**Product**
A very small pneumatic angular gripper: two jaws that swing together to pick up a part.

**Who needs it**
Builders of assembly machines who move connector pins, lenses and watch parts on small slides and robot wrists.

**Performance**
- Parts up to 10 g, gripped 15 mm ahead of the body, at 0.5 MPa and with 20 m/s² of upward acceleration
- Each jaw opens at least 13° from parallel and closes at least 3° past it
- 180 cycles a minute
- One air line; the jaws open by themselves when the air is dumped
- Speed can be set and locked on the gripper

**Size and mass**
- At most 32 x 13.5 x 46 mm, jaws open, without air fitting and customer's tips
- At most 30 g

**Supply and environment**
- Dry air, 0.3 to 0.7 MPa, filtered to 40 µm
- Must withstand 1.05 MPa
- -20 to 70 °C, indoors

**Must fit**
- M3 x 0.5 air fitting, up to 8 mm across, reachable in every mounting
- Existing brackets:
  - either broad face: two M3 screws, 16 mm apart
  - one narrow side: two M3 screws, 9 mm apart
  - rear: 7 h8 spigot, 1.2 mm long; two M2 screws at opposite corners of a 16 x 5 mm rectangle centred on it; a 2 m6 pin at a third corner, standing out 2 mm
- Existing tips: two M2 screws per jaw, 5 mm apart
- Two 4 mm round position switches, sold separately, to report open and closed

**Business**
- 5,000 a year
- Factory cost up to EUR 30

The designer's answer:

**What the 10 g part asks**

Lifting 10 g at 20 m/s² takes 0.01 x (9.8 + 20) = 0.30 N of friction. I assume a friction coefficient of 0.15 and two jaws, so each jaw must press with 1.0 N at a point 15 mm ahead of the body. The jaws must open without air, so a spring works against the thrust at every grip. I allow 4 N for spring and seals together.

**Pull to close**

Air behind the piston would act on the full bore and give a third more thrust. With the pivots outboard and the arms pointing inward, however, a forward push opens the jaws. To reverse that, the pivots move to the middle and the arms point outward. Two 5 mm hubs side by side put the pivots at least 2.5 mm off centre, so 8 mm arms would end 10.5 mm out, at the very edge of a 22 mm body, and each would need its own drive pin.

I therefore let air in ahead of the piston. The rod pulls both arms back with one cross pin, and the jaws close. The spring behind the piston opens them.

**Bore and lever**

The bore is 6 mm and the rod 3 mm, which leaves 21.2 mm². That gives 10.6 N at 0.5 MPa and 14.8 N at 0.7 MPa. The pivots are 16 mm apart, so each arm works at 8 mm. They lie 2.8 mm behind the front face, so the grip point is 17.8 mm away. Each jaw presses with (10.6 - 4) / 2 x 8 / 17.8 = 1.48 N.

A 5 mm bore with the same rod and spring gives only 6.3 N of thrust and 0.5 N at the jaw, which is too little. An 8 mm bore would leave 0.4 mm of wall under the label band with the axis where it is.

The stroke is 8 x (tan 15° + tan 5°) = 2.84 mm; I make it 2.85. The spring has 0.4 mm wire, 4.2 mm mean diameter and six active coils, so its rate is 70,000 x 0.4⁴ / (8 x 4.2³ x 6) = 0.5 N/mm. From 11.2 mm free it presses with 2.0 N open, at 7.2 mm, and 3.5 N closed, at 4.35 mm.

**One finger, used twice**

Each arm is 1.1 mm thick and starts 0.15 mm off the finger's mid-plane. Two identical fingers, one turned half round, then lie side by side in a 2.8 mm fork. The cost aim decides this: 10,000 fingers a year come from one mould, in metal-injection-moulded 16MnCr5. The arm is case hardened because the drive pin rubs in its slot.

The pivot needs no bush. At 0.7 MPa the bore carries about 8 N, and 8 / (2.5 x 4.9) = 0.7 MPa on a greased, hardened dowel pin. Two 0.3 mm stainless spring sheets keep the steel fingers off the aluminium cheeks, with 0.1 mm of total side play.

**A body that arrives with its grooves**

The mass limit rules out steel: the body holds about 5,100 mm³, which is 40 g in steel and 14 g in aluminium. Milling it from plain bar would mean cutting two undercut switch grooves and a label band in every piece. An extruded 6063-T6 section brings them along, which serves the cost aim, though 5,000 bodies use only about 150 m of it a year.

The section is 22 x 12 mm and the body 29.5 mm long. The cylinder axis lies 4.7 mm behind the label face, which leaves room for the grooves at the back. They sit between the M3 cross holes, with 0.75 mm of wall to each, so no mounting screw meets a switch. They are open at both ends, so switches can go in from the front when a bracket covers the rear. A ring magnet on the brass piston works the switches.

The mouth of the rear cover's seat also takes the customer's 7 mm spigot, and the circlip sits behind it. Anodising closes a hole by 0.01 mm, so that seat is cut to 7.01. The dowel hole is cut to 2.02, which leaves 2.01 for a slip fit on the 2 m6 pin.

**Air and speed**

Port, needle and vent share the one narrow side that no bracket uses. Air runs from the port back to the needle, through a 0.5 mm seat, forward beside the bore and in ahead of the piston seal. These are straight 1.2 mm drillings, closed by three pressed balls.

The needle's cone has a half angle of 2°. One 0.3 mm turn opens π x 0.49 x 0.3 x tan 2° = 0.016 mm², fine enough to set by hand. A nut locks it. The spring chamber breathes through a sintered bronze filter.

**Stops**

Urethane bumpers end both strokes: one on the piston meets the seal retainer, and one under the rod's head meets the body. At full closing the arms stay almost 0.4 mm clear of the slot's floor, so the fingers never strike the body.

**Bought parts**

Dowel pins, drive pin, magnet, bumpers, circlip, locknut, balls, filter and nitrile seals are bought. There is no wiring apart from the customer's switches.

**Assembly and service**

1. Press the balls and filter into the body, then fit the rod seal and its retainer from the rear.
2. Fit bumper and drive pin to the rod, feed it in from the front and stand the wear sheets beside its head. They also keep the drive pin in.
3. Build up the piston with seal, magnet, keeper and bumper. Screw it onto the rod from the rear, using the slot in its tail.
4. Add spring, cover and circlip.
5. Slide in each finger and press its pivot pin in from the back.
6. Screw in needle and housing as one cartridge, add the nut, test, set the speed and stick on the label.

The cover comes off with the circlip. The pivot pins can be driven out towards the back. The rod seal sits behind a pressed ring, so replacing it is a workshop job.

**Check against the brief**

- **10 g at 20 m/s², 0.5 MPa:** met by calculation. Friction is 2 x 0.15 x 1.48 = 0.44 N against 0.30 N. At 0.3 MPa it falls to 0.16 N, which holds the part at rest but not at that acceleration.
- **Angles:** nominally 15° open and 5° past parallel. Each 0.1 mm of length error costs 0.7°, and play at the drive pin about 0.5°, so the 2° to spare each way allows about 0.2 mm. The shoulder under the seal retainer may stray that far by itself (ISO 2768-m). It needs a closer tolerance, and the whole chain must be added up; the worst combination of pieces is to be tested.
- **180 cycles a minute:** to be tested. At 60 mm/s both strokes take 95 ms of the 333 ms available; I estimate that half a turn of the needle is enough.
- **Opens without air:** to be tested at -20 °C, since only 2 N of spring is left at the open end. A lost supply also drops the part.
- **Speed set and locked on the gripper:** met, by needle and nut.
- **Size:** met, 28.9 x 12 x 41.5 mm with the needle wound out and the fingers at their longest.
- **Mass:** estimated at 23 to 25 g; to be weighed.
- **Air filtered to 40 µm:** not shown. Half a turn open, the needle's gap is 0.15 x tan 2° = 0.005 mm, and fully open 0.02 mm, so dust can clog it. The port needs a finer filter, or the needle a notch; neither is in the model yet.
- **1.05 MPa:** the bore's thinnest wall is 1.4 mm, so its stress is 1.05 x 3 / 1.4 = 2.3 MPa. Balls, seals and threads are to be pressure tested.
- **-20 to 70 °C:** to be tested.
- **Brackets, tips and fitting:** met. An 8 mm round fitting clears the needle housing by 1.9 mm.
- **Switches:** 4 mm round switches fit the grooves. Whether the small magnet works them reliably at both ends of the stroke is to be tested.
- **EUR 30:** not costed; pieces and assembly must be priced before release. The extruded section, the single finger mould and the bush-free pivots serve it.

Two other weak spots remain. Wound fully out, the M1.4 needle stands 1.9 mm beyond its nut, and a 40 N knock at its end gives about 700 MPa in the thread core. The needle must be shortened, or its 420 steel hardened, which isn't specified yet. Under the switch grooves the back cheek of the finger slot is only 0.45 mm thick, although it is whole at the pivots; what a clamped switch does to it is still to be worked out. Heavy customer tips need the needle throttled to spare the bumpers.

design.py (build123d, millimetres) builds the pieces and their assembly, and ends with product, the parts list, where each made piece names the folder of its shop programs. Its other words: bodies: what moves as one, the first standing still; joins: how the copies of a body hold; joints: a tree, each at 0 in the pose drawn; after: joints that move first; holds_by: the pair that keeps a setting, or hand, or load; flexible: thin and springy; stops: copies that meet at the end of a range; loops: pins that close a linkage; springs: their two ends; order: each copy with the way it comes from, and how far; show: about six seconds of the product at work; stands: false if it is held, hung or bolted down; mounted: what a wall, door or bench holds; comes_out: pulls right out; along: threaded on before the wire is fixed; yearly: how many are made in a year; spec: the ratings, loads, sizes and flows of such a product; drives: what moves each axis; tools: tool points with their payload; tolerances: datums, sizes and fits that matter, by piece.

FILE: design.py
"""Pneumatic angular two-jaw gripper: 6 mm bore, single acting, normally open.

z runs along the bore from the rear face to the fingers, x across the body toward the speed needle.
Air ahead of the piston draws the rod back and closes the fingers; the spring opens them.
"""
import math

from build123d import *


PITCH = {1.4: 0.3, 2: 0.4, 3: 0.5}  # ISO metric coarse threads
POINT = 140  # of the drills, degrees
MOUTH = 0.15  # lead-in of holes
BREAK = 0.1  # broken edges of turned pieces

# Body: an extruded section. The cylinder and the fingers lie in y = 0, and the switch grooves behind them.
BODY_W = 22
BODY_L = 29.5
BODY_T, FACE_Y = 12, -4.7
BODY_EDGE = 0.4
ANODISE = 0.01  # thickness of the coat: half of it grows outward, so each hole closes by one thickness
BAND_W = 10.5
BAND_DEPTH = 0.3
SWITCH_D = 4.1  # two grooves in the back for 4 mm round cylinder switches, open at both ends
SWITCH_X, SWITCH_SUNK = 3.7, 2  # between the cross holes, so that no screw meets a switch
SWITCH_MOUTH = 3
SWITCH_LIP_R = 0.2
SIDE_X = BODY_W / 2
BACK_Y = FACE_Y + BODY_T
SWITCH_Y = BACK_Y - SWITCH_SUNK

# Body: finger slot, pivots and mounting
SLOT_W, SLOT_DEPTH = 5.6, 6
PIVOT_X = 8
PIVOT_Z = BODY_L - 2.8
PIVOT_D = 2.5
PIVOT_L = 10  # pressed in from the back until flush with the label side, so that it stands out of neither mounting face
PIVOT_SEAT_D = PIVOT_D - 0.02  # press fit in both cheeks
PIVOT_LEAD, PIVOT_END_R, PIVOT_CENTRE_D = 0.4, 0.15, 0.4
MOUNT_M, MOUNT_MOUTH = 3, 0.05  # tapped right through, for screws from either broad face
MOUNT_Z = PIVOT_Z - 11
SIDE_MOUNT_SPAN, SIDE_MOUNT_DEPTH = 9, 4.5  # two M3 in the left side
REAR_MOUNT_M, REAR_MOUNT_DEPTH = 2, 4
REAR_MOUNT_X, REAR_MOUNT_Y = 8, 2.5  # on a diagonal
CENTRING_D, CENTRING_DEPTH = 7, 1.5  # the mouth of the cover's seat takes the user's 7 h8 spigot
DOWEL_D, DOWEL_DEPTH = 2, 3  # for the user's ISO 8734 pin, which clocks the rear face
DOWEL_HOLE = DOWEL_D + 2 * ANODISE  # 2 H9 once anodised, and a slip fit on the m6 pin
DOWEL_AT = (-REAR_MOUNT_X, REAR_MOUNT_Y, 0)
SLOT_Z = BODY_L - SLOT_DEPTH

# Fingers
OPEN_ANGLE = 15  # each finger; it closes to 5 degrees inward
FINGER_L = 14.7
FINGER_T = 4
FINGER_PLAY = 0.1  # between the wear sheets
FINGER_CORNER = 0.3
FINGER_BORE = PIVOT_D + 0.03  # reamed, greased and left soft, on a hard pin
HUB_R, HUB_LEAD, HUB_LEAD_ARC = 2.5, 0.3, 220  # its chamfers lead it in between the wear sheets
ARM_L, ARM_H, ARM_TIP_R = 9.3, 4.2, 1.1
ARM_T, ARM_Y = 1.1, 0.15  # the two arms lie side by side in the rod's fork
GUSSET = 1.9
ARM_SLOT_W, ARM_SLOT_FROM = 1.6, 7.7
TIP_M, TIP_FIRST, TIP_SPAN = 2, 2.2, 5  # for the user's tips
TIP_HOLES = [FINGER_L - TIP_FIRST, FINGER_L - TIP_FIRST - TIP_SPAN]

# Wear sheets: each stands on the slot's floor with its tongue in a hole, and the rod's head keeps it upright
SHEET_T, SHEET_L, SHEET_H, SHEET_R, SHEET_HOLE = 0.3, 21.4, 5.9, 0.6, 2.8
TONGUE_W, TONGUE_L, TONGUE_R = 1.35, 1.3, 0.5
TONGUE_RELIEF_W, TONGUE_RELIEF_H = 0.8, 0.4  # a notch on each side of its root
TONGUE_HOLE_D, TONGUE_HOLE_DEPTH = 1.5, 1.6  # below the floor
SHEET_Y = (SLOT_W - SHEET_T) / 2
FINGER_W = SLOT_W - 2 * SHEET_T - FINGER_PLAY

# Cylinder
BORE = 6
STROKE = 2.85
GUIDE_D = 3
SEAT_D = CENTRING_D + ANODISE  # of the rear cover: 7 H8 once anodised
BORE_LEAD, LEAD_ANGLE = 0.2, 20  # lead-in for the seals
CLIP_T, CLIP_SLOT, CLIP_GROOVE_D = 0.4, 0.5, 7.3  # for a ring RTW-7, as DIN 472 begins at 8; it bears only the spring
CLIP_B, CLIP_LUG, CLIP_HOLE, CLIP_GAP = 0.8, 1.6, 0.8, 2
COVER_D, COVER_LAND, COVER_PLAY = CENTRING_D - 0.1, 0.6, 0.2  # the spring holds it against the circlip
COVER_GROOVE_D, COVER_GROOVE_W = 5.7, 1.1
COVER_RING = (5.5, 0.8)  # O-ring, bore and cord
POCKET_D, POCKET_DEPTH = 4.8, 1.4  # spring seat in the cover
SPRING_D, SPRING_WIRE, SPRING_COILS = 4.6, 0.4, 6  # 0.5 N/mm
SPRING_FREE, SPRING_L = 11.2, 7.2  # 2 N open, 3.5 N closed
TAIL_D, TAIL_L = 3.4, 3.7  # guides the spring, and stays clear of the cover
TAIL_SLOT_W, TAIL_SLOT_DEPTH = 0.6, 0.8  # for a screwdriver
PISTON_D, PISTON_LAND = BORE - 0.05, 0.7
CUP_SECTION, CUP_H, CUP_ROOM = 0.75, 1.1, 1.3  # both U-cups and their grooves
CUP_HEEL, CUP_HEEL_PLAY = 0.5, 0.04  # the solid heel is never squeezed
CUP_LIP_T, CUP_LIP = 0.25, 0.1  # a free lip stands out by CUP_LIP
MAGNET_D, MAGNET_BORE, MAGNET_H = 5.5, 4, 1.5
SPIGOT_D = MAGNET_BORE - 0.1  # magnet and keeper are bonded on it
KEEPER_T, KEEPER_HOLE = 0.8, SPIGOT_D + 0.05
BUMPER_D, BUMPER_T = 4.6, 0.6  # one on the piston ends the opening, one under the rod's head the closing
RETAINER_SEAT_D, RETAINER_L, RETAINER_HOLE = 5.5, 1.6, 3.2
RETAINER_D = RETAINER_SEAT_D + 0.04  # press fit
ROD_D, ROD_LEAD, ROD_TIP_CHAMFER = GUIDE_D - 0.03, 0.15, 0.3
SOCKET_D, SOCKET_DEPTH = ROD_D + 0.01, 1.5  # centres the piston on the rod
ROD_M, ROD_THREAD_L = 2, 3.9  # set in the piston with a dry patch of thread lock
ROD_RELIEF_D, ROD_RELIEF_W = 1.5, 0.9
PISTON_TAP_DEPTH = 4.7  # from the socket's floor
HEAD_D, HEAD_DOME_R, HEAD_ABOVE_PIN = 4.8, 4, 1.85
FORK_BELOW_PIN, FORK_W = 3.2, 2.8
RECESS_D, RECESS_Z = 5.2, 21.2  # room for the rod's head; its floor is the closing stop
DRIVE_PIN_D, DRIVE_PIN_L, DRIVE_PIN_HOLE = 1.5, 4.8, 1.55  # a greased slip fit; the wear sheets keep it in

CLIP_Z = CENTRING_DEPTH
COVER_Z = CLIP_Z + CLIP_T
COVER_L = 2 * COVER_LAND + COVER_GROOVE_W
STEP_Z = COVER_Z + COVER_L + COVER_PLAY
SPRING_Z = COVER_Z + COVER_L - POCKET_DEPTH
PISTON_Z = SPRING_Z + SPRING_L
PISTON_L = 2 * PISTON_LAND + CUP_ROOM
PISTON_GROOVE_D = BORE - 2 * CUP_SECTION
SPIGOT_L = MAGNET_H + KEEPER_T
SOCKET_FLOOR = PISTON_L + SPIGOT_L - SOCKET_DEPTH
KEEPER_Z = PISTON_Z + PISTON_L + MAGNET_H
SHOULDER_Z = PISTON_Z + SOCKET_FLOOR
BUMPER_Z = KEEPER_Z + KEEPER_T
BORE_END_Z = BUMPER_Z + BUMPER_T
ROD_CUP_D = GUIDE_D + 2 * CUP_SECTION
ROD_CUP_Z = BORE_END_Z + RETAINER_L
GUIDE_Z = ROD_CUP_Z + CUP_ROOM
DRIVE_PIN_Z = PIVOT_Z + PIVOT_X * math.tan(math.radians(OPEN_ANGLE))
ROD_PIN = DRIVE_PIN_Z - SHOULDER_Z
ROD_TOP = ROD_PIN + HEAD_ABOVE_PIN
ROD_RIM = ROD_TOP - HEAD_DOME_R + math.sqrt(HEAD_DOME_R ** 2 - (HEAD_D / 2) ** 2)
ROD_NECK = RECESS_Z + BUMPER_T + STROKE - SHOULDER_Z
SWING = OPEN_ANGLE - math.degrees(math.atan((DRIVE_PIN_Z - STROKE - PIVOT_Z) / PIVOT_X))

# Air ways: port, feed, needle chamber, seat, riser, inlet, rod side of the piston. Port and vent lie in the right side, which no bracket covers.
PORT_M, PORT_DEPTH = 3, 4  # M3 x 0.5 air port
PORT_Y, PORT_Z = 1, 11.5  # a push-in fitting 8 across flats clears the needle and both broad faces
FLOOR_X = 5.9  # of the port and the needle chamber
AIR_D = 1.2  # feed, riser and inlet
FEED_X, FEED_Y = 6.4, -0.3  # it crosses the chamber and the port beyond their full threads
RISER_X, RISER_Y = 4.8, -2
INLET_Z, INLET_DEPTH = 12.8, 9.7  # through the riser into the bore, ahead of the piston seal's travel
RISER_DEPTH = INLET_Z + AIR_D / 2 - BREAK
PLUG_D, PLUG_SUNK = AIR_D + 0.1, 0.2  # pressed balls close the three drillings
VENT_D, VENT_Y, VENT_Z, VENT_DEPTH = 0.9, 1.6, 6.4, 9  # the spring chamber breathes here
VENT_SEAT_D, VENT_SEAT_DEPTH = 1.9, 1.7
FILTER_D, FILTER_L = 2, 1.5

# Speed needle: needle, O-ring and housing go in as one cartridge
NEEDLE_Z = 4
NEEDLE_Y = -1.7
NEEDLE_M, NEEDLE_END_R = 1.4, 0.4
NEEDLE_OUT = 3.8  # beyond the body's side
NEEDLE_LIFT, NEEDLE_TRAVEL = 0.15, 0.6  # off its seat: half a turn as drawn gives the rated cycles, two turns about 450 mm/s
ORIFICE_D = 0.5  # the needle's seat as drilled
CONE_D = ORIFICE_D - ANODISE  # where the cone meets the anodised seat
ORIFICE_BAND = [0, 0.016]  # of seat and cone alike, so that the needle shuts within a turn of its drawn place
NEEDLE_ANGLE = 2  # half angle: each turn opens 0.016 mm2, and the cone never leaves the seat
NEEDLE_NOSE, NEEDLE_NECK, NEEDLE_LEAD = 0.8, 0.4, 0.1  # the cone's length inside and outside the seat
NEEDLE_SLOT_W, NEEDLE_SLOT_DEPTH = 0.4, 0.4
COLLAR_D, COLLAR_W = 1.9, 0.3  # one on each side of the O-ring
NEEDLE_RING = (1, 0.6)  # O-ring, bore and cord
NEEDLE_GROOVE_D, NEEDLE_GROOVE_W = 1.05, 0.8
NEEDLE_RELIEF_D, NEEDLE_RELIEF_W = 1, 0.9
GLAND_D, GLAND_LEAD, GLAND_LEAD_ANGLE = 2, 0.1, 30  # the housing's reamed bore, in which the O-ring slides
GLAND_SPARE = 0.3  # for a needle that seats deeper
HOUSING_AF, HOUSING_HEAD = 3.5, 1.15
HOUSING_M, HOUSING_PITCH, HOUSING_L = 3, 0.35, 3.4  # M3 x 0.35, set with thread sealant
HOUSING_CHAMFER = 0.2
HOUSING_TAP_DEPTH = HOUSING_L + 3 * HOUSING_PITCH  # the tap's lead ends beyond the housing
HOUSING_RELIEF_D, HOUSING_RELIEF_W = 2.5, 0.9
NUT_AF, NUT_H = 3, 1.2  # DIN 934 M1.4
NUT_HEX_ANGLE, HOUSING_HEX_ANGLE = 30, 45  # of the hexagons' chamfers

CHAMBER_D = HOUSING_M - HOUSING_PITCH
NEEDLE_X = FLOOR_X + NEEDLE_LIFT  # the needle's origin is the circle that meets the seat
NEEDLE_L = SIDE_X + NEEDLE_OUT - NEEDLE_X
NEEDLE_GROOVE_FROM = SIDE_X - HOUSING_L - FLOOR_X + GLAND_SPARE
COLLAR_END = NEEDLE_GROOVE_FROM + NEEDLE_GROOVE_W + COLLAR_W
NEEDLE_THREAD_FROM = COLLAR_END + NEEDLE_RELIEF_W
NEEDLE_TIP_D = CONE_D - 2 * (NEEDLE_NOSE - NEEDLE_LEAD) * math.tan(math.radians(NEEDLE_ANGLE))
NEEDLE_ROOT_D = CONE_D + 2 * NEEDLE_NECK * math.tan(math.radians(NEEDLE_ANGLE))
GLAND_DEPTH = GLAND_SPARE + NEEDLE_GROOVE_W + COLLAR_W + NEEDLE_TRAVEL

# Label, left blank
LABEL_W, LABEL_L, LABEL_T, LABEL_R, LABEL_Z = 5.2, 14.8, 0.1, 0.3, 13.2

UP = (Align.CENTER, Align.CENTER, Align.MIN)
DOWN = (Align.CENTER, Align.CENTER, Align.MAX)


def slope(degrees):
    return math.tan(math.radians(degrees))


def core_d(m):
    """The tap drill of a thread."""
    return m - PITCH[m]


def core_depth(m, depth):
    """How deep a blind thread is drilled."""
    return depth + 2 * PITCH[m]


def point_l(d):
    """The length of a drill's point."""
    return d / 2 / slope(POINT / 2)


def turned(*outline):
    """A solid of revolution about z, from its half section as (diameter, z)."""
    with BuildPart() as solid:
        with BuildSketch(Plane.XZ):
            with BuildLine():
                Polyline([(d / 2, z) for d, z in outline], close=True)
            make_face()
        revolve(axis=Axis.Z)
    return solid.part


def drilled(d, depth, mouth=0.0, flat=False):
    """The room of a hole that runs from z = 0 down."""
    rim = [(d + 2 * mouth, 0), (d, -mouth)] if mouth else [(d, 0)]
    return turned((0, 0), *rim, (d, -depth), (0, -depth - (0 if flat else point_l(d))))


def tapped(m, depth):
    """The room of a blind tapped hole."""
    return drilled(m, depth, flat=True) + drilled(core_d(m), core_depth(m, depth))


def at(origin, outward):
    return Plane(origin, z_dir=outward).location


def chamfered_hexagon(across_flats, height, angle):
    """A hexagon on z = 0, its corners turned off at both ends."""
    corners = across_flats / math.cos(math.radians(30))
    fall = (corners - across_flats + BREAK) / 2 * slope(angle)
    with BuildPart() as hexagon:
        with BuildSketch():
            RegularPolygon(across_flats / 2, 6, major_radius=False)
        extrude(amount=height)
        face = across_flats - BREAK / 2
        add(turned((0, 0), (face, 0), (corners + BREAK / 2, fall), (corners + BREAK / 2, height - fall), (face, height), (0, height)), mode=Mode.INTERSECT)
    return hexagon.part


def body_section():
    with BuildSketch() as section:
        with Locations((0, FACE_Y)):
            Rectangle(BODY_W, BODY_T, align=(Align.CENTER, Align.MIN))
        chamfer(section.vertices(), BODY_EDGE)
        with Locations((0, FACE_Y)):  # sunk band
            Trapezoid(BAND_W, BAND_DEPTH, 45, align=(Align.CENTER, Align.MIN), mode=Mode.SUBTRACT)
        with Locations((SWITCH_X, SWITCH_Y), (-SWITCH_X, SWITCH_Y)):
            Circle(SWITCH_D / 2, mode=Mode.SUBTRACT)
            Rectangle(SWITCH_MOUTH, SWITCH_D, align=(Align.CENTER, Align.MIN), mode=Mode.SUBTRACT)
        fillet([v for v in section.vertices() if v.Y > SWITCH_Y and abs(v.X) < PIVOT_X], SWITCH_LIP_R)
    return section.sketch


def make_body():
    with BuildPart() as body:
        extrude(body_section(), amount=BODY_L)

        # Cylinder: centring recess and cover seat, bore, retainer seat, rod seal seat and rod guide
        add(turned((0, 0), (SEAT_D + 2 * MOUTH, 0), (SEAT_D, MOUTH), (SEAT_D, STEP_Z),
                   (BORE + 2 * BORE_LEAD, STEP_Z), (BORE, STEP_Z + BORE_LEAD / slope(LEAD_ANGLE)), (BORE, BORE_END_Z),
                   (RETAINER_SEAT_D, BORE_END_Z), (RETAINER_SEAT_D, ROD_CUP_Z), (ROD_CUP_D + 2 * MOUTH, ROD_CUP_Z), (ROD_CUP_D, ROD_CUP_Z + MOUTH),
                   (ROD_CUP_D, GUIDE_Z), (GUIDE_D, GUIDE_Z), (GUIDE_D, RECESS_Z - MOUTH), (GUIDE_D + 2 * MOUTH, RECESS_Z),
                   (RECESS_D, RECESS_Z), (RECESS_D, BODY_L), (0, BODY_L)), mode=Mode.SUBTRACT)
        with Locations((0, 0, CLIP_Z)):
            Cylinder(CLIP_GROOVE_D / 2, CLIP_SLOT, align=UP, mode=Mode.SUBTRACT)

        # Finger slot, holes for the wear sheets' tongues, and pivot holes
        with Locations((0, 0, BODY_L)):
            Box(BODY_W, SLOT_W, SLOT_DEPTH, align=DOWN, mode=Mode.SUBTRACT)
        with Locations((0, -SHEET_Y, BODY_L), (0, SHEET_Y, BODY_L)):
            add(drilled(TONGUE_HOLE_D, SLOT_DEPTH + TONGUE_HOLE_DEPTH), mode=Mode.SUBTRACT)
        with Locations(*[at((x, BACK_Y, PIVOT_Z), (0, 1, 0)) for x in (-PIVOT_X, PIVOT_X)]):
            add(drilled(PIVOT_SEAT_D, BODY_T, MOUTH), mode=Mode.SUBTRACT)

        # Mounting: threads across, in the left side and in the rear face, and the dowel hole
        with Locations(*[at((x, y, MOUNT_Z), (0, y, 0)) for x in (-PIVOT_X, PIVOT_X) for y in (FACE_Y, BACK_Y)]):
            add(drilled(MOUNT_M, BODY_T / 2, MOUNT_MOUTH), mode=Mode.SUBTRACT)
        with Locations(*[at((-SIDE_X, 0, MOUNT_Z + side * SIDE_MOUNT_SPAN / 2), (-1, 0, 0)) for side in (-1, 1)]):
            add(tapped(MOUNT_M, SIDE_MOUNT_DEPTH), mode=Mode.SUBTRACT)
        with Locations(*[at((side * REAR_MOUNT_X, side * REAR_MOUNT_Y, 0), (0, 0, -1)) for side in (-1, 1)]):
            add(tapped(REAR_MOUNT_M, REAR_MOUNT_DEPTH), mode=Mode.SUBTRACT)
        with Locations(at(DOWEL_AT, (0, 0, -1))):
            add(drilled(DOWEL_HOLE, DOWEL_DEPTH, MOUTH), mode=Mode.SUBTRACT)

        # Air port
        with Locations(at((SIDE_X, PORT_Y, PORT_Z), (1, 0, 0))):
            add(drilled(PORT_M, PORT_DEPTH, flat=True), mode=Mode.SUBTRACT)
            add(drilled(core_d(PORT_M), SIDE_X - FLOOR_X, flat=True), mode=Mode.SUBTRACT)

        # Needle housing's thread, chamber and seat
        with Locations(at((SIDE_X, NEEDLE_Y, NEEDLE_Z), (1, 0, 0))):
            add(drilled(HOUSING_M, HOUSING_TAP_DEPTH, flat=True), mode=Mode.SUBTRACT)
            add(drilled(CHAMBER_D, SIDE_X - FLOOR_X, flat=True), mode=Mode.SUBTRACT)
            add(drilled(ORIFICE_D, SIDE_X - RISER_X), mode=Mode.SUBTRACT)

        # Feed, riser and inlet
        with Locations(at((FEED_X, FEED_Y, 0), (0, 0, -1))):
            add(drilled(AIR_D, PORT_Z), mode=Mode.SUBTRACT)
        with Locations(at((RISER_X, RISER_Y, 0), (0, 0, -1))):
            add(drilled(AIR_D, RISER_DEPTH), mode=Mode.SUBTRACT)
        with Locations(at((SIDE_X, RISER_Y, INLET_Z), (1, 0, 0))):
            add(drilled(AIR_D, INLET_DEPTH), mode=Mode.SUBTRACT)

        # Vent of the spring chamber
        with Locations(at((SIDE_X, VENT_Y, VENT_Z), (1, 0, 0))):
            add(drilled(VENT_SEAT_D, VENT_SEAT_DEPTH, flat=True), mode=Mode.SUBTRACT)
            add(drilled(VENT_D, VENT_DEPTH), mode=Mode.SUBTRACT)
    return body.part


def finger_blank(stock=0.0):
    """The lever without its holes: pivot at the origin, finger along z, slotted arm along -x. stock stays on its sides and in the slot."""
    with BuildPart() as lever:
        with BuildSketch(Plane.XZ) as bar:
            Rectangle(FINGER_T, FINGER_L, align=(Align.CENTER, Align.MIN))
            fillet(bar.vertices().group_by(Axis.Y)[-1], FINGER_CORNER)
            Circle(HUB_R)
            fillet([v for v in bar.vertices() if 0 < v.Y < HUB_R], HUB_R / 2)
        extrude(amount=FINGER_W / 2 + stock, both=True)
        with BuildSketch(Plane.XY.rotated((0, 90 - HUB_LEAD_ARC / 2, 0))):  # lead-in round the hub's back
            Polygon((HUB_R - 2 * HUB_LEAD, FINGER_W / 2 + HUB_LEAD), (HUB_R + HUB_LEAD, FINGER_W / 2 - 2 * HUB_LEAD),
                    (HUB_R + HUB_LEAD, FINGER_W / 2 + HUB_LEAD), align=None)
            mirror(about=Plane.XZ)
        revolve(axis=Axis.Y, revolution_arc=HUB_LEAD_ARC, mode=Mode.SUBTRACT)
        with BuildSketch(Plane.XZ.offset(-ARM_Y)) as arm:
            Polygon((0, -ARM_H / 2), (0, ARM_H / 2 + GUSSET), (-FINGER_T / 2, ARM_H / 2 + GUSSET), (-FINGER_T / 2 - GUSSET, ARM_H / 2),
                    (-ARM_L, ARM_H / 2), (-ARM_L, -ARM_H / 2), align=None)
            fillet(arm.vertices().group_by(Axis.X)[0], ARM_TIP_R)
            with Locations((-ARM_L, 0)):
                SlotCenterToCenter(2 * (ARM_L - ARM_SLOT_FROM), ARM_SLOT_W - 2 * stock, mode=Mode.SUBTRACT)
        extrude(amount=-ARM_T)
    return lever.part


def make_finger():
    with BuildPart() as finger:
        add(finger_blank())
        with Locations(at((0, 0, 0), (0, 1, 0))):
            Hole(FINGER_BORE / 2)
        with Locations(*[at((0, 0, z), (1, 0, 0)) for z in TIP_HOLES]):
            Hole(TIP_M / 2)
    return finger.part


def sheet_corners():
    """The wear sheet's outline as (x, y, radius), with the edge that it stands on at y = 0."""
    root, notch, r = TONGUE_W / 2, TONGUE_W / 2 + TONGUE_RELIEF_W, SHEET_T / 2
    half = [(root, -TONGUE_L, TONGUE_R), (root, TONGUE_RELIEF_H, r), (notch, TONGUE_RELIEF_H, r), (notch, 0, r),
            (SHEET_L / 2, 0, SHEET_R), (SHEET_L / 2, SHEET_H, SHEET_R)]
    return half + [(-x, y, radius) for x, y, radius in reversed(half)]


def make_wear_sheet():
    with BuildPart() as sheet:
        with BuildSketch() as flat:
            Polygon(*[(x, y) for x, y, _ in sheet_corners()], align=None)
            for x, y, radius in sheet_corners():
                fillet(flat.vertices().sort_by_distance((x, y, 0))[0], radius)
            with Locations((-PIVOT_X, PIVOT_Z - SLOT_Z), (PIVOT_X, PIVOT_Z - SLOT_Z)):
                Circle(SHEET_HOLE / 2, mode=Mode.SUBTRACT)
        extrude(amount=SHEET_T / 2, both=True)
    return sheet.part


def make_piston_rod():
    """Origin: the shoulder that seats in the piston's socket."""
    with BuildPart() as rod:
        with BuildSketch(Plane.XZ):
            with BuildLine():
                Polyline((0, ROD_TOP), (0, -ROD_THREAD_L), (ROD_M / 2 - ROD_TIP_CHAMFER, -ROD_THREAD_L), (ROD_M / 2, ROD_TIP_CHAMFER - ROD_THREAD_L),
                         (ROD_M / 2, -ROD_RELIEF_W), (ROD_RELIEF_D / 2, -ROD_RELIEF_W), (ROD_RELIEF_D / 2, 0),
                         (ROD_D / 2 - ROD_LEAD, 0), (ROD_D / 2, ROD_LEAD / slope(LEAD_ANGLE)), (ROD_D / 2, ROD_NECK),
                         (HEAD_D / 2 - BREAK, ROD_NECK), (HEAD_D / 2, ROD_NECK + BREAK), (HEAD_D / 2, ROD_RIM))
                RadiusArc((HEAD_D / 2, ROD_RIM), (0, ROD_TOP), -HEAD_DOME_R)
            make_face()
        revolve(axis=Axis.Z)
        with Locations((0, 0, ROD_PIN - FORK_BELOW_PIN)):
            Box(2 * HEAD_D, FORK_W, 2 * FORK_BELOW_PIN, align=UP, mode=Mode.SUBTRACT)
        with Locations(at((0, 0, ROD_PIN), (0, 1, 0))):
            Hole(DRIVE_PIN_HOLE / 2)
    return rod.part


def make_piston():
    """Origin: the face that the spring bears on. The front land is as small as the magnet, so that the air passes it."""
    with BuildPart() as piston:
        Cylinder(TAIL_D / 2, TAIL_L, align=DOWN)
        chamfer(piston.edges().sort_by(Axis.Z)[0], 2 * BREAK)
        add(turned((0, 0), (PISTON_D - 2 * BREAK, 0), (PISTON_D, BREAK), (PISTON_D, PISTON_LAND), (PISTON_GROOVE_D, PISTON_LAND),
                   (PISTON_GROOVE_D, PISTON_LAND + CUP_ROOM), (MAGNET_D, PISTON_LAND + CUP_ROOM), (MAGNET_D, PISTON_L - BREAK),
                   (MAGNET_D - 2 * BREAK, PISTON_L), (0, PISTON_L)))
        with Locations((0, 0, PISTON_L)):
            Cylinder(SPIGOT_D / 2, SPIGOT_L, align=UP)
        chamfer(piston.edges().sort_by(Axis.Z)[-1], BREAK)
        with Locations((0, 0, PISTON_L + SPIGOT_L)):
            add(drilled(SOCKET_D, SOCKET_DEPTH, BREAK, flat=True), mode=Mode.SUBTRACT)
        with Locations((0, 0, SOCKET_FLOOR)):
            add(tapped(ROD_M, PISTON_TAP_DEPTH), mode=Mode.SUBTRACT)
        with Locations((0, 0, -TAIL_L)):
            Box(2 * TAIL_D, TAIL_SLOT_W, TAIL_SLOT_DEPTH, align=UP, mode=Mode.SUBTRACT)
    return piston.part


def ring(outside, inside, height):
    with BuildPart() as washer:
        with BuildSketch():
            Circle(outside / 2)
            Circle(inside / 2, mode=Mode.SUBTRACT)
        extrude(amount=height)
    return washer.part


def make_magnet_keeper():
    return ring(MAGNET_D, KEEPER_HOLE, KEEPER_T)


def make_seal_retainer():
    with BuildPart() as retainer:
        Cylinder(RETAINER_D / 2, RETAINER_L, align=UP)
        chamfer(retainer.edges().filter_by(GeomType.CIRCLE), 2 * BREAK)
        Hole(RETAINER_HOLE / 2)
    return retainer.part


def make_rear_cover():
    with BuildPart() as cover:
        Cylinder(COVER_D / 2, COVER_L, align=UP)
        chamfer(cover.edges().sort_by(Axis.Z)[-1], 2 * BREAK)
        with Locations((0, 0, COVER_LAND)):
            add(ring(SEAT_D, COVER_GROOVE_D, COVER_GROOVE_W), mode=Mode.SUBTRACT)
        with Locations((0, 0, COVER_L)):
            Hole(POCKET_D / 2, POCKET_DEPTH)
    return cover.part


def make_return_spring():
    return ring(SPRING_D, SPRING_D - 2 * SPRING_WIRE, SPRING_L)


def make_needle():
    """Cone, two collars round the O-ring's groove, threaded stem. The outer collar keeps it from being screwed right out."""
    with BuildPart() as needle:
        add(turned((0, -NEEDLE_NOSE), (NEEDLE_TIP_D - 2 * NEEDLE_LEAD, -NEEDLE_NOSE), (NEEDLE_TIP_D, NEEDLE_LEAD - NEEDLE_NOSE), (NEEDLE_ROOT_D, NEEDLE_NECK),
                   (COLLAR_D, NEEDLE_GROOVE_FROM - COLLAR_W), (COLLAR_D, COLLAR_END), (NEEDLE_RELIEF_D, COLLAR_END), (NEEDLE_RELIEF_D, NEEDLE_THREAD_FROM),
                   (NEEDLE_M, NEEDLE_THREAD_FROM), (NEEDLE_M, NEEDLE_L), (0, NEEDLE_L)))
        fillet(needle.edges().sort_by(Axis.Z)[-1], NEEDLE_END_R)
        with Locations((0, 0, NEEDLE_GROOVE_FROM)):
            add(ring(GLAND_D, NEEDLE_GROOVE_D, NEEDLE_GROOVE_W), mode=Mode.SUBTRACT)
        with Locations((0, 0, NEEDLE_L)):
            Box(2 * NEEDLE_M, NEEDLE_SLOT_W, NEEDLE_SLOT_DEPTH, align=DOWN, mode=Mode.SUBTRACT)
    return needle.part


def make_needle_housing():
    """Origin: the face that seats on the body."""
    with BuildPart() as housing:
        add(chamfered_hexagon(HOUSING_AF, HOUSING_HEAD, HOUSING_HEX_ANGLE))
        add(turned((0, 0), (HOUSING_RELIEF_D, 0), (HOUSING_RELIEF_D, -HOUSING_RELIEF_W), (HOUSING_M, -HOUSING_RELIEF_W),
                   (HOUSING_M, HOUSING_CHAMFER - HOUSING_L), (HOUSING_M - 2 * HOUSING_CHAMFER, -HOUSING_L), (0, -HOUSING_L)))
        Hole(NEEDLE_M / 2)
        with Locations((0, 0, -HOUSING_L)):
            add(turned((0, 0), (GLAND_D + 2 * GLAND_LEAD, 0), (GLAND_D, GLAND_LEAD / slope(GLAND_LEAD_ANGLE)), (GLAND_D, GLAND_DEPTH), (0, GLAND_DEPTH)), mode=Mode.SUBTRACT)
    return housing.part


def make_label():
    with BuildPart() as label:
        with BuildSketch():
            RectangleRounded(LABEL_W, LABEL_L, LABEL_R)
        extrude(amount=LABEL_T)
    return label.part


# Bought parts

def make_locknut():
    with BuildPart() as nut:
        add(chamfered_hexagon(NUT_AF, NUT_H, NUT_HEX_ANGLE))
        Hole(NEEDLE_M / 2)
    return nut.part


def make_pivot_pin():
    """ISO 8734: a lead at the end on z = 0, a radius at the other, and a centre mark in both."""
    with BuildPart() as pin:
        add(turned((0, 0), (PIVOT_D - 2 * PIVOT_LEAD * slope(15), 0), (PIVOT_D, PIVOT_LEAD), (PIVOT_D, PIVOT_L), (0, PIVOT_L)))
        fillet(pin.edges().sort_by(Axis.Z)[-1], PIVOT_END_R)
        with Locations(at((0, 0, 0), (0, 0, -1)), at((0, 0, PIVOT_L), (0, 0, 1))):
            add(turned((0, 0), (PIVOT_CENTRE_D, 0), (0, -point_l(PIVOT_CENTRE_D))), mode=Mode.SUBTRACT)
    return pin.part


def make_drive_pin():
    with BuildPart() as pin:
        Cylinder(DRIVE_PIN_D / 2, DRIVE_PIN_L)
        fillet(pin.edges().filter_by(GeomType.CIRCLE), 2 * BREAK)
    return pin.part


def make_u_cup(inside):
    """Heel on z = 0, lips toward +z, drawn as free."""
    outside = inside + 2 * CUP_SECTION
    outer_heel, inner_heel = outside - 2 * CUP_HEEL_PLAY, inside + 2 * CUP_HEEL_PLAY
    outer_lip, inner_lip = outside + 2 * CUP_LIP, inside - 2 * CUP_LIP
    return turned((inner_heel, 0), (outer_heel, 0), (outer_heel, CUP_HEEL), (outer_lip, CUP_H), (outer_lip - 2 * CUP_LIP_T, CUP_H),
                  (inside + CUP_SECTION, CUP_HEEL), (inner_lip + 2 * CUP_LIP_T, CUP_H), (inner_lip, CUP_H), (inner_heel, CUP_HEEL))


def make_o_ring(bore, cord):
    with BuildPart() as o_ring:
        Torus((bore + cord) / 2, cord / 2)
    return o_ring.part


def make_ball(d):
    with BuildPart() as ball:
        Sphere(d / 2)
    return ball.part


def make_vent_filter():
    with BuildPart() as plug:
        Cylinder(FILTER_D / 2, FILTER_L, align=UP)
        chamfer(plug.edges().filter_by(GeomType.CIRCLE), BREAK)
    return plug.part


def make_circlip():
    """Drawn sprung into its groove, with the gap at -y."""
    outer = CLIP_GROOVE_D / 2
    reach, across = outer - CLIP_LUG + CLIP_HOLE, CLIP_GAP / 2 + CLIP_HOLE
    turn = math.asin(across / reach)
    with BuildPart() as clip:
        with BuildSketch() as flat:
            Circle(outer + CLIP_B)
            with Locations((0, -0.2 * CLIP_B)):
                Circle(outer - 0.8 * CLIP_B, mode=Mode.SUBTRACT)
            with Locations(Location((0, 0, 0), (0, 0, math.degrees(turn)))):
                with Locations((-CLIP_GAP / 4, -outer)):
                    Rectangle(2 * CLIP_HOLE + CLIP_GAP / 2, 2 * CLIP_LUG)
            mirror(about=Plane.YZ)
            Circle(outer, mode=Mode.INTERSECT)
            Rectangle(CLIP_GAP, 2 * outer, align=(Align.CENTER, Align.MAX), mode=Mode.SUBTRACT)
            fillet(flat.vertices(), 0.2 * CLIP_B)
            with Locations(*[(side * across, -reach * math.cos(turn)) for side in (-1, 1)]):
                Circle(CLIP_HOLE / 2, mode=Mode.SUBTRACT)
        extrude(amount=CLIP_T)
    return clip.part


def on_needle_axis(x):
    return Plane((x, NEEDLE_Y, NEEDLE_Z), x_dir=(0, 0, 1), z_dir=(1, 0, 0)).location

if __name__ == "__main__":
    finger, sheet, pivot_pin = make_finger(), make_wear_sheet(), make_pivot_pin()
    bumper, plug, plug_in = ring(BUMPER_D, GUIDE_D, BUMPER_T), make_ball(PLUG_D), PLUG_SUNK + PLUG_D / 2
    right_finger = Location((PIVOT_X, 0, PIVOT_Z), (0, OPEN_ANGLE, 0))
    assembly = Compound(children=[
        Location((0, 0, 0)) * make_body(),  # Body-1
        right_finger * finger,  # Finger-1
        Location((0, 0, 0), (0, 0, 180)) * right_finger * finger,  # Finger-2
        *[Location((x, FACE_Y, PIVOT_Z), (-90, 0, 0)) * pivot_pin for x in (PIVOT_X, -PIVOT_X)],  # Pivot pin
        *[Location((0, y, SLOT_Z), (90, 0, 0)) * sheet for y in (-SHEET_Y, SHEET_Y)],  # Wear sheet
        Location((0, 0, SHOULDER_Z)) * make_piston_rod(),  # Piston rod-1
        Location((0, 0, DRIVE_PIN_Z), (90, 0, 0)) * make_drive_pin(),  # Drive pin-1
        Location((0, 0, PISTON_Z)) * make_piston(),  # Piston-1
        Location((0, 0, PISTON_Z + PISTON_LAND)) * make_u_cup(PISTON_GROOVE_D),  # Piston seal-1
        Location((0, 0, PISTON_Z + PISTON_L)) * ring(MAGNET_D, MAGNET_BORE, MAGNET_H),  # Magnet-1
        Location((0, 0, KEEPER_Z)) * make_magnet_keeper(),  # Magnet keeper-1
        *[Location((0, 0, z)) * bumper for z in (BUMPER_Z, RECESS_Z + STROKE)],  # Bumper
        Location((0, 0, BORE_END_Z)) * make_seal_retainer(),  # Seal retainer-1
        Location((0, 0, GUIDE_Z), (180, 0, 0)) * make_u_cup(GUIDE_D),  # Rod seal-1
        Location((0, 0, SPRING_Z)) * make_return_spring(),  # Return spring-1
        Location((0, 0, COVER_Z)) * make_rear_cover(),  # Rear cover-1
        Location((0, 0, COVER_Z + COVER_L / 2)) * make_o_ring(*COVER_RING),  # Cover O-ring-1
        Location((0, 0, CLIP_Z)) * make_circlip(),  # Circlip-1
        on_needle_axis(SIDE_X) * make_needle_housing(),  # Needle housing-1
        on_needle_axis(NEEDLE_X) * make_needle(),  # Needle-1
        on_needle_axis(NEEDLE_X + NEEDLE_GROOVE_FROM + NEEDLE_GROOVE_W / 2) * make_o_ring(*NEEDLE_RING),  # Needle O-ring-1
        on_needle_axis(SIDE_X + HOUSING_HEAD) * make_locknut(),  # Locknut-1
        *[Location(p) * plug for p in ((FEED_X, FEED_Y, plug_in), (RISER_X, RISER_Y, plug_in), (SIDE_X - plug_in, RISER_Y, INLET_Z))],  # Passage plug
        at((SIDE_X - VENT_SEAT_DEPTH, VENT_Y, VENT_Z), (1, 0, 0)) * make_vent_filter(),  # Vent filter-1
        Location((0, FACE_Y + BAND_DEPTH, LABEL_Z), (90, 0, 0)) * make_label(),  # Label-1
    ])

# 21.2 mm2 on the rod side, rated at 0.5 MPa. Less the spring, each finger closes with about 0.03 N m.
AREA = math.pi / 4 * (BORE ** 2 - GUIDE_D ** 2)
THRUST, PEAK_THRUST = round(0.5 * AREA, 1), round(0.7 * AREA, 1)
COS, SIN = math.cos(math.radians(OPEN_ANGLE)), math.sin(math.radians(OPEN_ANGLE))
GRIP_POINT = [PIVOT_X - FINGER_T / 2 * COS + (FINGER_L - 1) * SIN, 0, PIVOT_Z + FINGER_T / 2 * SIN + (FINGER_L - 1) * COS]
NEEDLE_SHUT = -360 * NEEDLE_LIFT / PITCH[NEEDLE_M]
NEEDLE_WIDE = 360 * (NEEDLE_TRAVEL - NEEDLE_LIFT) / PITCH[NEEDLE_M]
NUT_LOOSE, NUT_OFF = 450, 360 * math.ceil((NEEDLE_OUT - HOUSING_HEAD) / PITCH[NEEDLE_M])
NEEDLE_AT = [SIDE_X, NEEDLE_Y, NEEDLE_Z]


def thread(male, m, start, end, pitch=None):
    return {"male": male, "d": m, "pitch": pitch or PITCH[m], "from": start, "to": end}


product = {
    "name": "Pneumatic angular two-jaw gripper, 6 mm bore, single acting",
    "yearly": 5000,
    "pieces": {
        "Body": {"folder": "body", "material": "aluminium 6063-T6", "finish": "#e4e1de anodised aluminium",
                 "threads": [thread(False, HOUSING_M, NEEDLE_AT, [SIDE_X - HOUSING_TAP_DEPTH, NEEDLE_Y, NEEDLE_Z], HOUSING_PITCH)]},
        "Finger": {"folder": "finger", "material": "case-hardening steel 16MnCr5", "finish": "blackened steel"},
        "Wear sheet": {"folder": "wear_sheet", "material": "stainless spring steel 301", "finish": "stainless steel"},
        "Piston rod": {"folder": "piston_rod", "material": "stainless steel 303", "finish": "stainless steel",
                       "threads": [thread(True, ROD_M, [0, 0, -ROD_THREAD_L], [0, 0, -ROD_RELIEF_W])]},
        "Piston": {"folder": "piston", "material": "brass C360", "finish": "brass",
                   "threads": [thread(False, ROD_M, [0, 0, SOCKET_FLOOR], [0, 0, SOCKET_FLOOR - PISTON_TAP_DEPTH])]},
        "Magnet keeper": {"folder": "magnet_keeper", "material": "brass C360", "finish": "brass"},
        "Seal retainer": {"folder": "seal_retainer", "material": "brass C360", "finish": "brass"},
        "Rear cover": {"folder": "rear_cover", "material": "aluminium 6061-T6", "finish": "anodised aluminium"},
        "Return spring": {"folder": "return_spring", "material": "stainless steel 304", "finish": "stainless steel"},
        "Needle housing": {"folder": "needle_housing", "material": "brass C360", "finish": "#8b857d nickel",
                           "threads": [thread(True, HOUSING_M, [0, 0, -HOUSING_L], [0, 0, -HOUSING_RELIEF_W], HOUSING_PITCH),
                                       thread(False, NEEDLE_M, [0, 0, GLAND_DEPTH - HOUSING_L], [0, 0, HOUSING_HEAD])]},
        "Needle": {"folder": "needle", "material": "stainless steel 420", "finish": "stainless steel",
                   "threads": [thread(True, NEEDLE_M, [0, 0, NEEDLE_THREAD_FROM], [0, 0, NEEDLE_L])]},
        "Label": {"folder": "label", "material": "PET", "finish": "#ccd1dc plastic"},
        "Pivot pin": {"bought": "hardened dowel pin 2.5 m6 x 10, steel, ISO 8734, black", "material": "hardened steel, 60 HRC", "finish": "blackened steel", "grams": 0.39},
        "Drive pin": {"bought": "hardened needle roller 1.5 x 4.8, bearing steel", "material": "hardened steel, 60 HRC", "finish": "ground steel", "grams": 0.07},
        # U-cups, bumper, magnet and filter are ordered from their makers in these sizes; they follow no standard.
        "Piston seal": {"bought": "pneumatic piston seal, U-cup 6 x 4.5 x 1.1, NBR", "material": "rubber NBR", "finish": "black rubber", "grams": 0.01},
        "Rod seal": {"bought": "pneumatic rod seal, U-cup 3 x 4.5 x 1.1, NBR", "material": "rubber NBR", "finish": "black rubber", "grams": 0.01},
        "Cover O-ring": {"bought": "ORING %gx%g" % COVER_RING, "material": "rubber NBR"},
        "Needle O-ring": {"bought": "ORING %gx%g" % NEEDLE_RING, "material": "rubber NBR"},
        "Bumper": {"bought": "polyurethane rubber washer 3 x 4.6 x 0.6, 90 Shore A, self-adhesive", "material": "polyurethane rubber", "finish": "#d9b45a rubber", "grams": 0.01},
        "Magnet": {"bought": "ring magnet 5.5 x 4 x 1.5, magnetised along, neodymium", "material": "neodymium", "finish": "nickel", "grams": 0.13},
        "Circlip": {"bought": "bore circlip RTW-7, 7 x 0.4, groove 7.3 x 0.5", "material": "spring steel", "finish": "blackened spring steel", "grams": 0.05, "flexible": True},
        "Locknut": {"bought": "hexagon nut DIN 934 M1.4, zinc plated", "material": "steel", "finish": "zinc steel", "grams": 0.06,
                    "threads": [thread(False, NEEDLE_M, [0, 0, 0], [0, 0, NUT_H])]},
        "Passage plug": {"bought": "BALL %g" % PLUG_D},
        "Vent filter": {"bought": "porous sintered bronze vent filter 2 x 1.5, 40 micron", "material": "sintered bronze", "finish": "bronze", "grams": 0.03},
    },
    "bodies": {
        "housing": ["Body-1"],
        "piston": ["Piston rod-1", "Drive pin-1", "Piston-1", "Piston seal-1", "Magnet-1", "Magnet keeper-1", "Bumper-1", "Bumper-2"],
        "right finger": ["Finger-1"],
        "left finger": ["Finger-2"],
        "needle": ["Needle-1", "Needle O-ring-1"],
        "locknut": ["Locknut-1"],
    },
    "joins": [
        ["Pivot pin-1", "Body-1", "press"], ["Pivot pin-2", "Body-1", "press"], ["Seal retainer-1", "Body-1", "press"],
        *[[f"Passage plug-{n}", "Body-1", "press"] for n in (1, 2, 3)], ["Vent filter-1", "Body-1", "press"], ["Label-1", "Body-1", "glue"],
        ["Magnet-1", "Piston-1", "glue"], ["Magnet keeper-1", "Piston-1", "glue"], ["Bumper-1", "Magnet keeper-1", "glue"], ["Bumper-2", "Piston rod-1", "glue"],
        ["Piston-1", "Piston rod-1", "glue"], ["Needle housing-1", "Body-1", "glue"],  # screwed, with a thread lock that a tool undoes
    ],
    "joints": [
        {"name": "piston", "type": "slide", "on": "housing", "moves": "piston", "at": [0, 0, GUIDE_Z], "axis": [0, 0, -1], "range": [0, STROKE]},
        {"name": "right finger", "type": "hinge", "on": "housing", "moves": "right finger", "at": [PIVOT_X, 0, PIVOT_Z], "axis": [0, -1, 0], "range": [0, SWING]},
        {"name": "left finger", "type": "hinge", "on": "housing", "moves": "left finger", "at": [-PIVOT_X, 0, PIVOT_Z], "axis": [0, 1, 0], "range": [0, SWING]},
        {"name": "needle", "type": "screw", "on": "housing", "moves": "needle", "at": NEEDLE_AT, "axis": [1, 0, 0], "pitch": PITCH[NEEDLE_M],
         "range": [NEEDLE_SHUT, NEEDLE_WIDE], "after": {"locknut": NUT_LOOSE}, "holds_by": ["Locknut-1", "Needle housing-1"]},
        {"name": "locknut", "type": "screw", "on": "needle", "moves": "locknut", "at": NEEDLE_AT, "axis": [1, 0, 0], "pitch": PITCH[NEEDLE_M],
         "range": [0, NUT_OFF], "comes_out": True},
    ],
    "loops": [
        {"between": ["right finger", "piston"], "type": "slot", "at": [0, 0, DRIVE_PIN_Z], "axis": [0, 1, 0], "along": [-COS, 0, SIN]},
        {"between": ["left finger", "piston"], "type": "slot", "at": [0, 0, DRIVE_PIN_Z], "axis": [0, 1, 0], "along": [COS, 0, SIN]},
    ],
    "stops": [
        {"joint": "piston", "at": 0, "between": ["Bumper-1", "Seal retainer-1"]},
        {"joint": "piston", "at": STROKE, "between": ["Bumper-2", "Body-1"]},
        {"joint": "needle", "at": NEEDLE_SHUT, "between": ["Needle-1", "Body-1"]},
        {"joint": "needle", "at": NEEDLE_WIDE, "between": ["Needle-1", "Needle housing-1"]},
    ],
    "springs": [{"copy": "Return spring-1", "from": ["housing", [0, 0, SPRING_Z]], "to": ["piston", [0, 0, PISTON_Z]]}],
    # Supply: air from the user's 3/2 valve at the M3 port. There is no wiring; position switches for the grooves are sold apart.
    # The thrust only closes, spring and seals take 3 to 4 N of it, and the needle sets the speed
    "drives": [{"joint": "piston", "by": ["Body-1", "Piston-1"], "rated": THRUST, "peak": PEAK_THRUST, "speed": 60}],
    "tools": [{"on": "Finger-1", "at": GRIP_POINT, "payload_kg": 0.01}],
    # Piston, needle housing and locknut are screwed along their moves, the housing with its needle backed right out
    "order": [
        {"put": ["Body-1"]},
        {"put": ["Passage plug-1", "Passage plug-2"], "from": [0, 0, -1], "travel": 5},
        {"put": ["Passage plug-3", "Vent filter-1"], "from": [1, 0, 0], "travel": 5},
        {"put": ["Rod seal-1"], "from": [0, 0, -1], "travel": 22},
        {"put": ["Seal retainer-1"], "from": [0, 0, -1], "travel": 22},
        {"group": "rod", "steps": [{"put": ["Piston rod-1"]}, {"put": ["Bumper-2"], "from": [0, 0, -1], "travel": 18}, {"put": ["Drive pin-1"], "from": [0, 1, 0], "travel": 8}]},
        {"put": ["@rod"], "from": [0, 0, 1], "travel": 22},
        {"put": ["Wear sheet-1", "Wear sheet-2"], "from": [0, 0, 1], "travel": 10},
        {"group": "piston", "steps": [{"put": ["Piston-1"]}, {"put": ["Piston seal-1"], "from": [0, 0, 1], "travel": 6}, {"put": ["Magnet-1"], "from": [0, 0, 1], "travel": 5},
                                      {"put": ["Magnet keeper-1"], "from": [0, 0, 1], "travel": 5}, {"put": ["Bumper-1"], "from": [0, 0, 1], "travel": 5}]},
        {"put": ["@piston"], "from": [0, 0, -1], "travel": 20},
        {"put": ["Return spring-1"], "from": [0, 0, -1], "travel": 14},
        {"group": "cover", "steps": [{"put": ["Rear cover-1"]}, {"put": ["Cover O-ring-1"], "from": [0, 0, 1], "travel": 4}]},
        {"put": ["@cover"], "from": [0, 0, -1], "travel": 8},
        {"put": ["Circlip-1"], "from": [0, 0, -1], "travel": 5},
        {"put": ["Finger-1"], "path": [[2 * COS, 0, -2 * SIN], [14, 0, 0]]},
        {"put": ["Pivot pin-1"], "from": [0, 1, 0], "travel": 15},
        {"put": ["Finger-2"], "path": [[-2 * COS, 0, -2 * SIN], [-14, 0, 0]]},
        {"put": ["Pivot pin-2"], "from": [0, 1, 0], "travel": 15},
        {"group": "throttle", "steps": [{"put": ["Needle-1"]}, {"put": ["Needle O-ring-1"], "from": [-1, 0, 0], "travel": 5},
                                        {"put": ["Needle housing-1"], "from": [1, 0, 0], "travel": 10}]},
        {"put": ["@throttle"], "from": [1, 0, 0], "travel": 10},
        {"put": ["Locknut-1"], "from": [1, 0, 0], "travel": 5},
        {"put": ["Label-1"], "from": [0, -1, 0], "travel": 5},
    ],
    "show": [
        {"move": {"piston": STROKE}, "seconds": 1}, {"move": {"piston": STROKE}, "seconds": 0.6}, {"move": {"piston": 0}, "seconds": 1},
        {"move": {"piston": STROKE}, "seconds": 0.6}, {"move": {"piston": 0}, "seconds": 0.6},
        {"move": {"piston": STROKE}, "seconds": 0.6}, {"move": {"piston": STROKE}, "seconds": 0.6}, {"move": {"piston": 0}, "seconds": 1},
    ],
    "stands": False,
    "mounted": ["Body-1"],
    # The body's sizes and bands hold as cut, before it is anodised.
    "tolerances": {
        "Body": {"general": "ISO 2768-mK", "datums": [[-SEAT_D / 2 - 2, 0, 0], [0, BORE / 2, PORT_Z]],
                 "features": [{"at": [0, BORE / 2, PORT_Z], "size": "H8", "ra": 0.4}, {"at": [0, GUIDE_D / 2, GUIDE_Z + 1], "size": "H8", "ra": 0.8},
                              {"at": [0, SEAT_D / 2, CENTRING_DEPTH / 2], "size": "H8"}, {"at": [0, SEAT_D / 2, COVER_Z + COVER_L / 2], "size": "H8", "ra": 0.8},
                              {"at": [0, CLIP_GROOVE_D / 2, CLIP_Z + CLIP_SLOT / 2], "size": [0, 0.06]},
                              {"at": [0, (SEAT_D + CLIP_GROOVE_D) / 4, CLIP_Z], "place": 0.03}, {"at": [0, (SEAT_D + CLIP_GROOVE_D) / 4, CLIP_Z + CLIP_SLOT], "place": 0.03},
                              {"at": [0, RETAINER_SEAT_D / 2, BORE_END_Z + 1], "size": "H7"}, {"at": [0, ROD_CUP_D / 2, ROD_CUP_Z + CUP_ROOM / 2], "size": "H8", "ra": 0.8},
                              {"at": [(GUIDE_D + RECESS_D) / 4, 0, RECESS_Z], "place": 0.05}, {"at": [PIVOT_X, 0, SLOT_Z], "place": 0.05},
                              *[{"at": [x, FACE_Y + 1, PIVOT_Z], "size": "H7", "position": 0.1} for x in (-PIVOT_X, PIVOT_X)],
                              *[{"at": [PIVOT_X / 2, side * SLOT_W / 2, PIVOT_Z], "place": 0.02} for side in (-1, 1)],
                              {"at": [*DOWEL_AT[:2], 1], "size": "H8", "position": 0.1}, {"at": [FLOOR_X - 0.2, NEEDLE_Y, NEEDLE_Z], "d": ORIFICE_D, "size": ORIFICE_BAND},
                              *[{"at": p, "size": "H10"} for p in ([RISER_X, RISER_Y, 1], [FEED_X, FEED_Y, 1], [SIDE_X - 1, RISER_Y, INLET_Z], [SIDE_X - 1, VENT_Y, VENT_Z])]]},
        "Piston rod": {"general": "ISO 2768-fH", "features": [{"at": [0, ROD_D / 2, ROD_NECK / 2], "size": "h8", "ra": 0.2},
                                                              *[{"at": [0, side * (FORK_W + HEAD_D) / 4, ROD_PIN], "size": "H10"} for side in (-1, 1)]]},
        "Piston": {"general": "ISO 2768-fH", "features": [{"at": [0, PISTON_D / 2, PISTON_LAND / 2], "size": "h8"},
                                                          {"at": [0, PISTON_GROOVE_D / 2, PISTON_L / 2], "size": "h9", "ra": 0.8},
                                                          {"at": [0, SPIGOT_D / 2, PISTON_L + 1], "size": "h9"},
                                                          {"at": [0, SOCKET_D / 2, SOCKET_FLOOR + SOCKET_DEPTH / 2], "size": "H8"}]},
        "Seal retainer": {"general": "ISO 2768-fH", "features": [{"at": [0, RETAINER_D / 2, RETAINER_L / 2], "size": "h7"}]},
        "Rear cover": {"general": "ISO 2768-fH", "features": [*[{"at": [0, COVER_D / 2, z], "size": "h9"} for z in (COVER_LAND / 2, COVER_L - COVER_LAND / 2)],
                                                              {"at": [0, COVER_GROOVE_D / 2, COVER_L / 2], "size": "h9", "ra": 1.6}]},
        "Needle": {"general": "ISO 2768-fH", "features": [{"at": [0, CONE_D / 2, 0], "size": ORIFICE_BAND},
                                                          {"at": [0, NEEDLE_GROOVE_D / 2, NEEDLE_GROOVE_FROM + NEEDLE_GROOVE_W / 2], "size": "h9", "ra": 0.8}]},
        "Needle housing": {"general": "ISO 2768-fH", "features": [{"at": [0, GLAND_D / 2, GLAND_DEPTH / 2 - HOUSING_L], "size": "H8", "ra": 0.8}]},
    },
    "spec": {
        "grams": 25,
        "celsius": [-20, 70],
        "mates": [["Body-1", "M3"], ["Finger-1", "M2"]],
        "work": [{"drive": "piston", "by": "fluid", "out": "right finger", "travel": 20, "newtons": 28, "rated": THRUST}],
        "loads": [{"in": "Body-1", "bar": 10.5}],
        "flows": [{"of": "air", "bar": 7, "in": [SIDE_X - 1, PORT_Y, PORT_Z], "out": [BORE / 2, RISER_Y, INLET_Z],
                   "open": {"locknut": NUT_LOOSE, "needle": NEEDLE_WIDE}, "shut": {"locknut": NUT_LOOSE, "needle": NEEDLE_SHUT}}],
    },
}
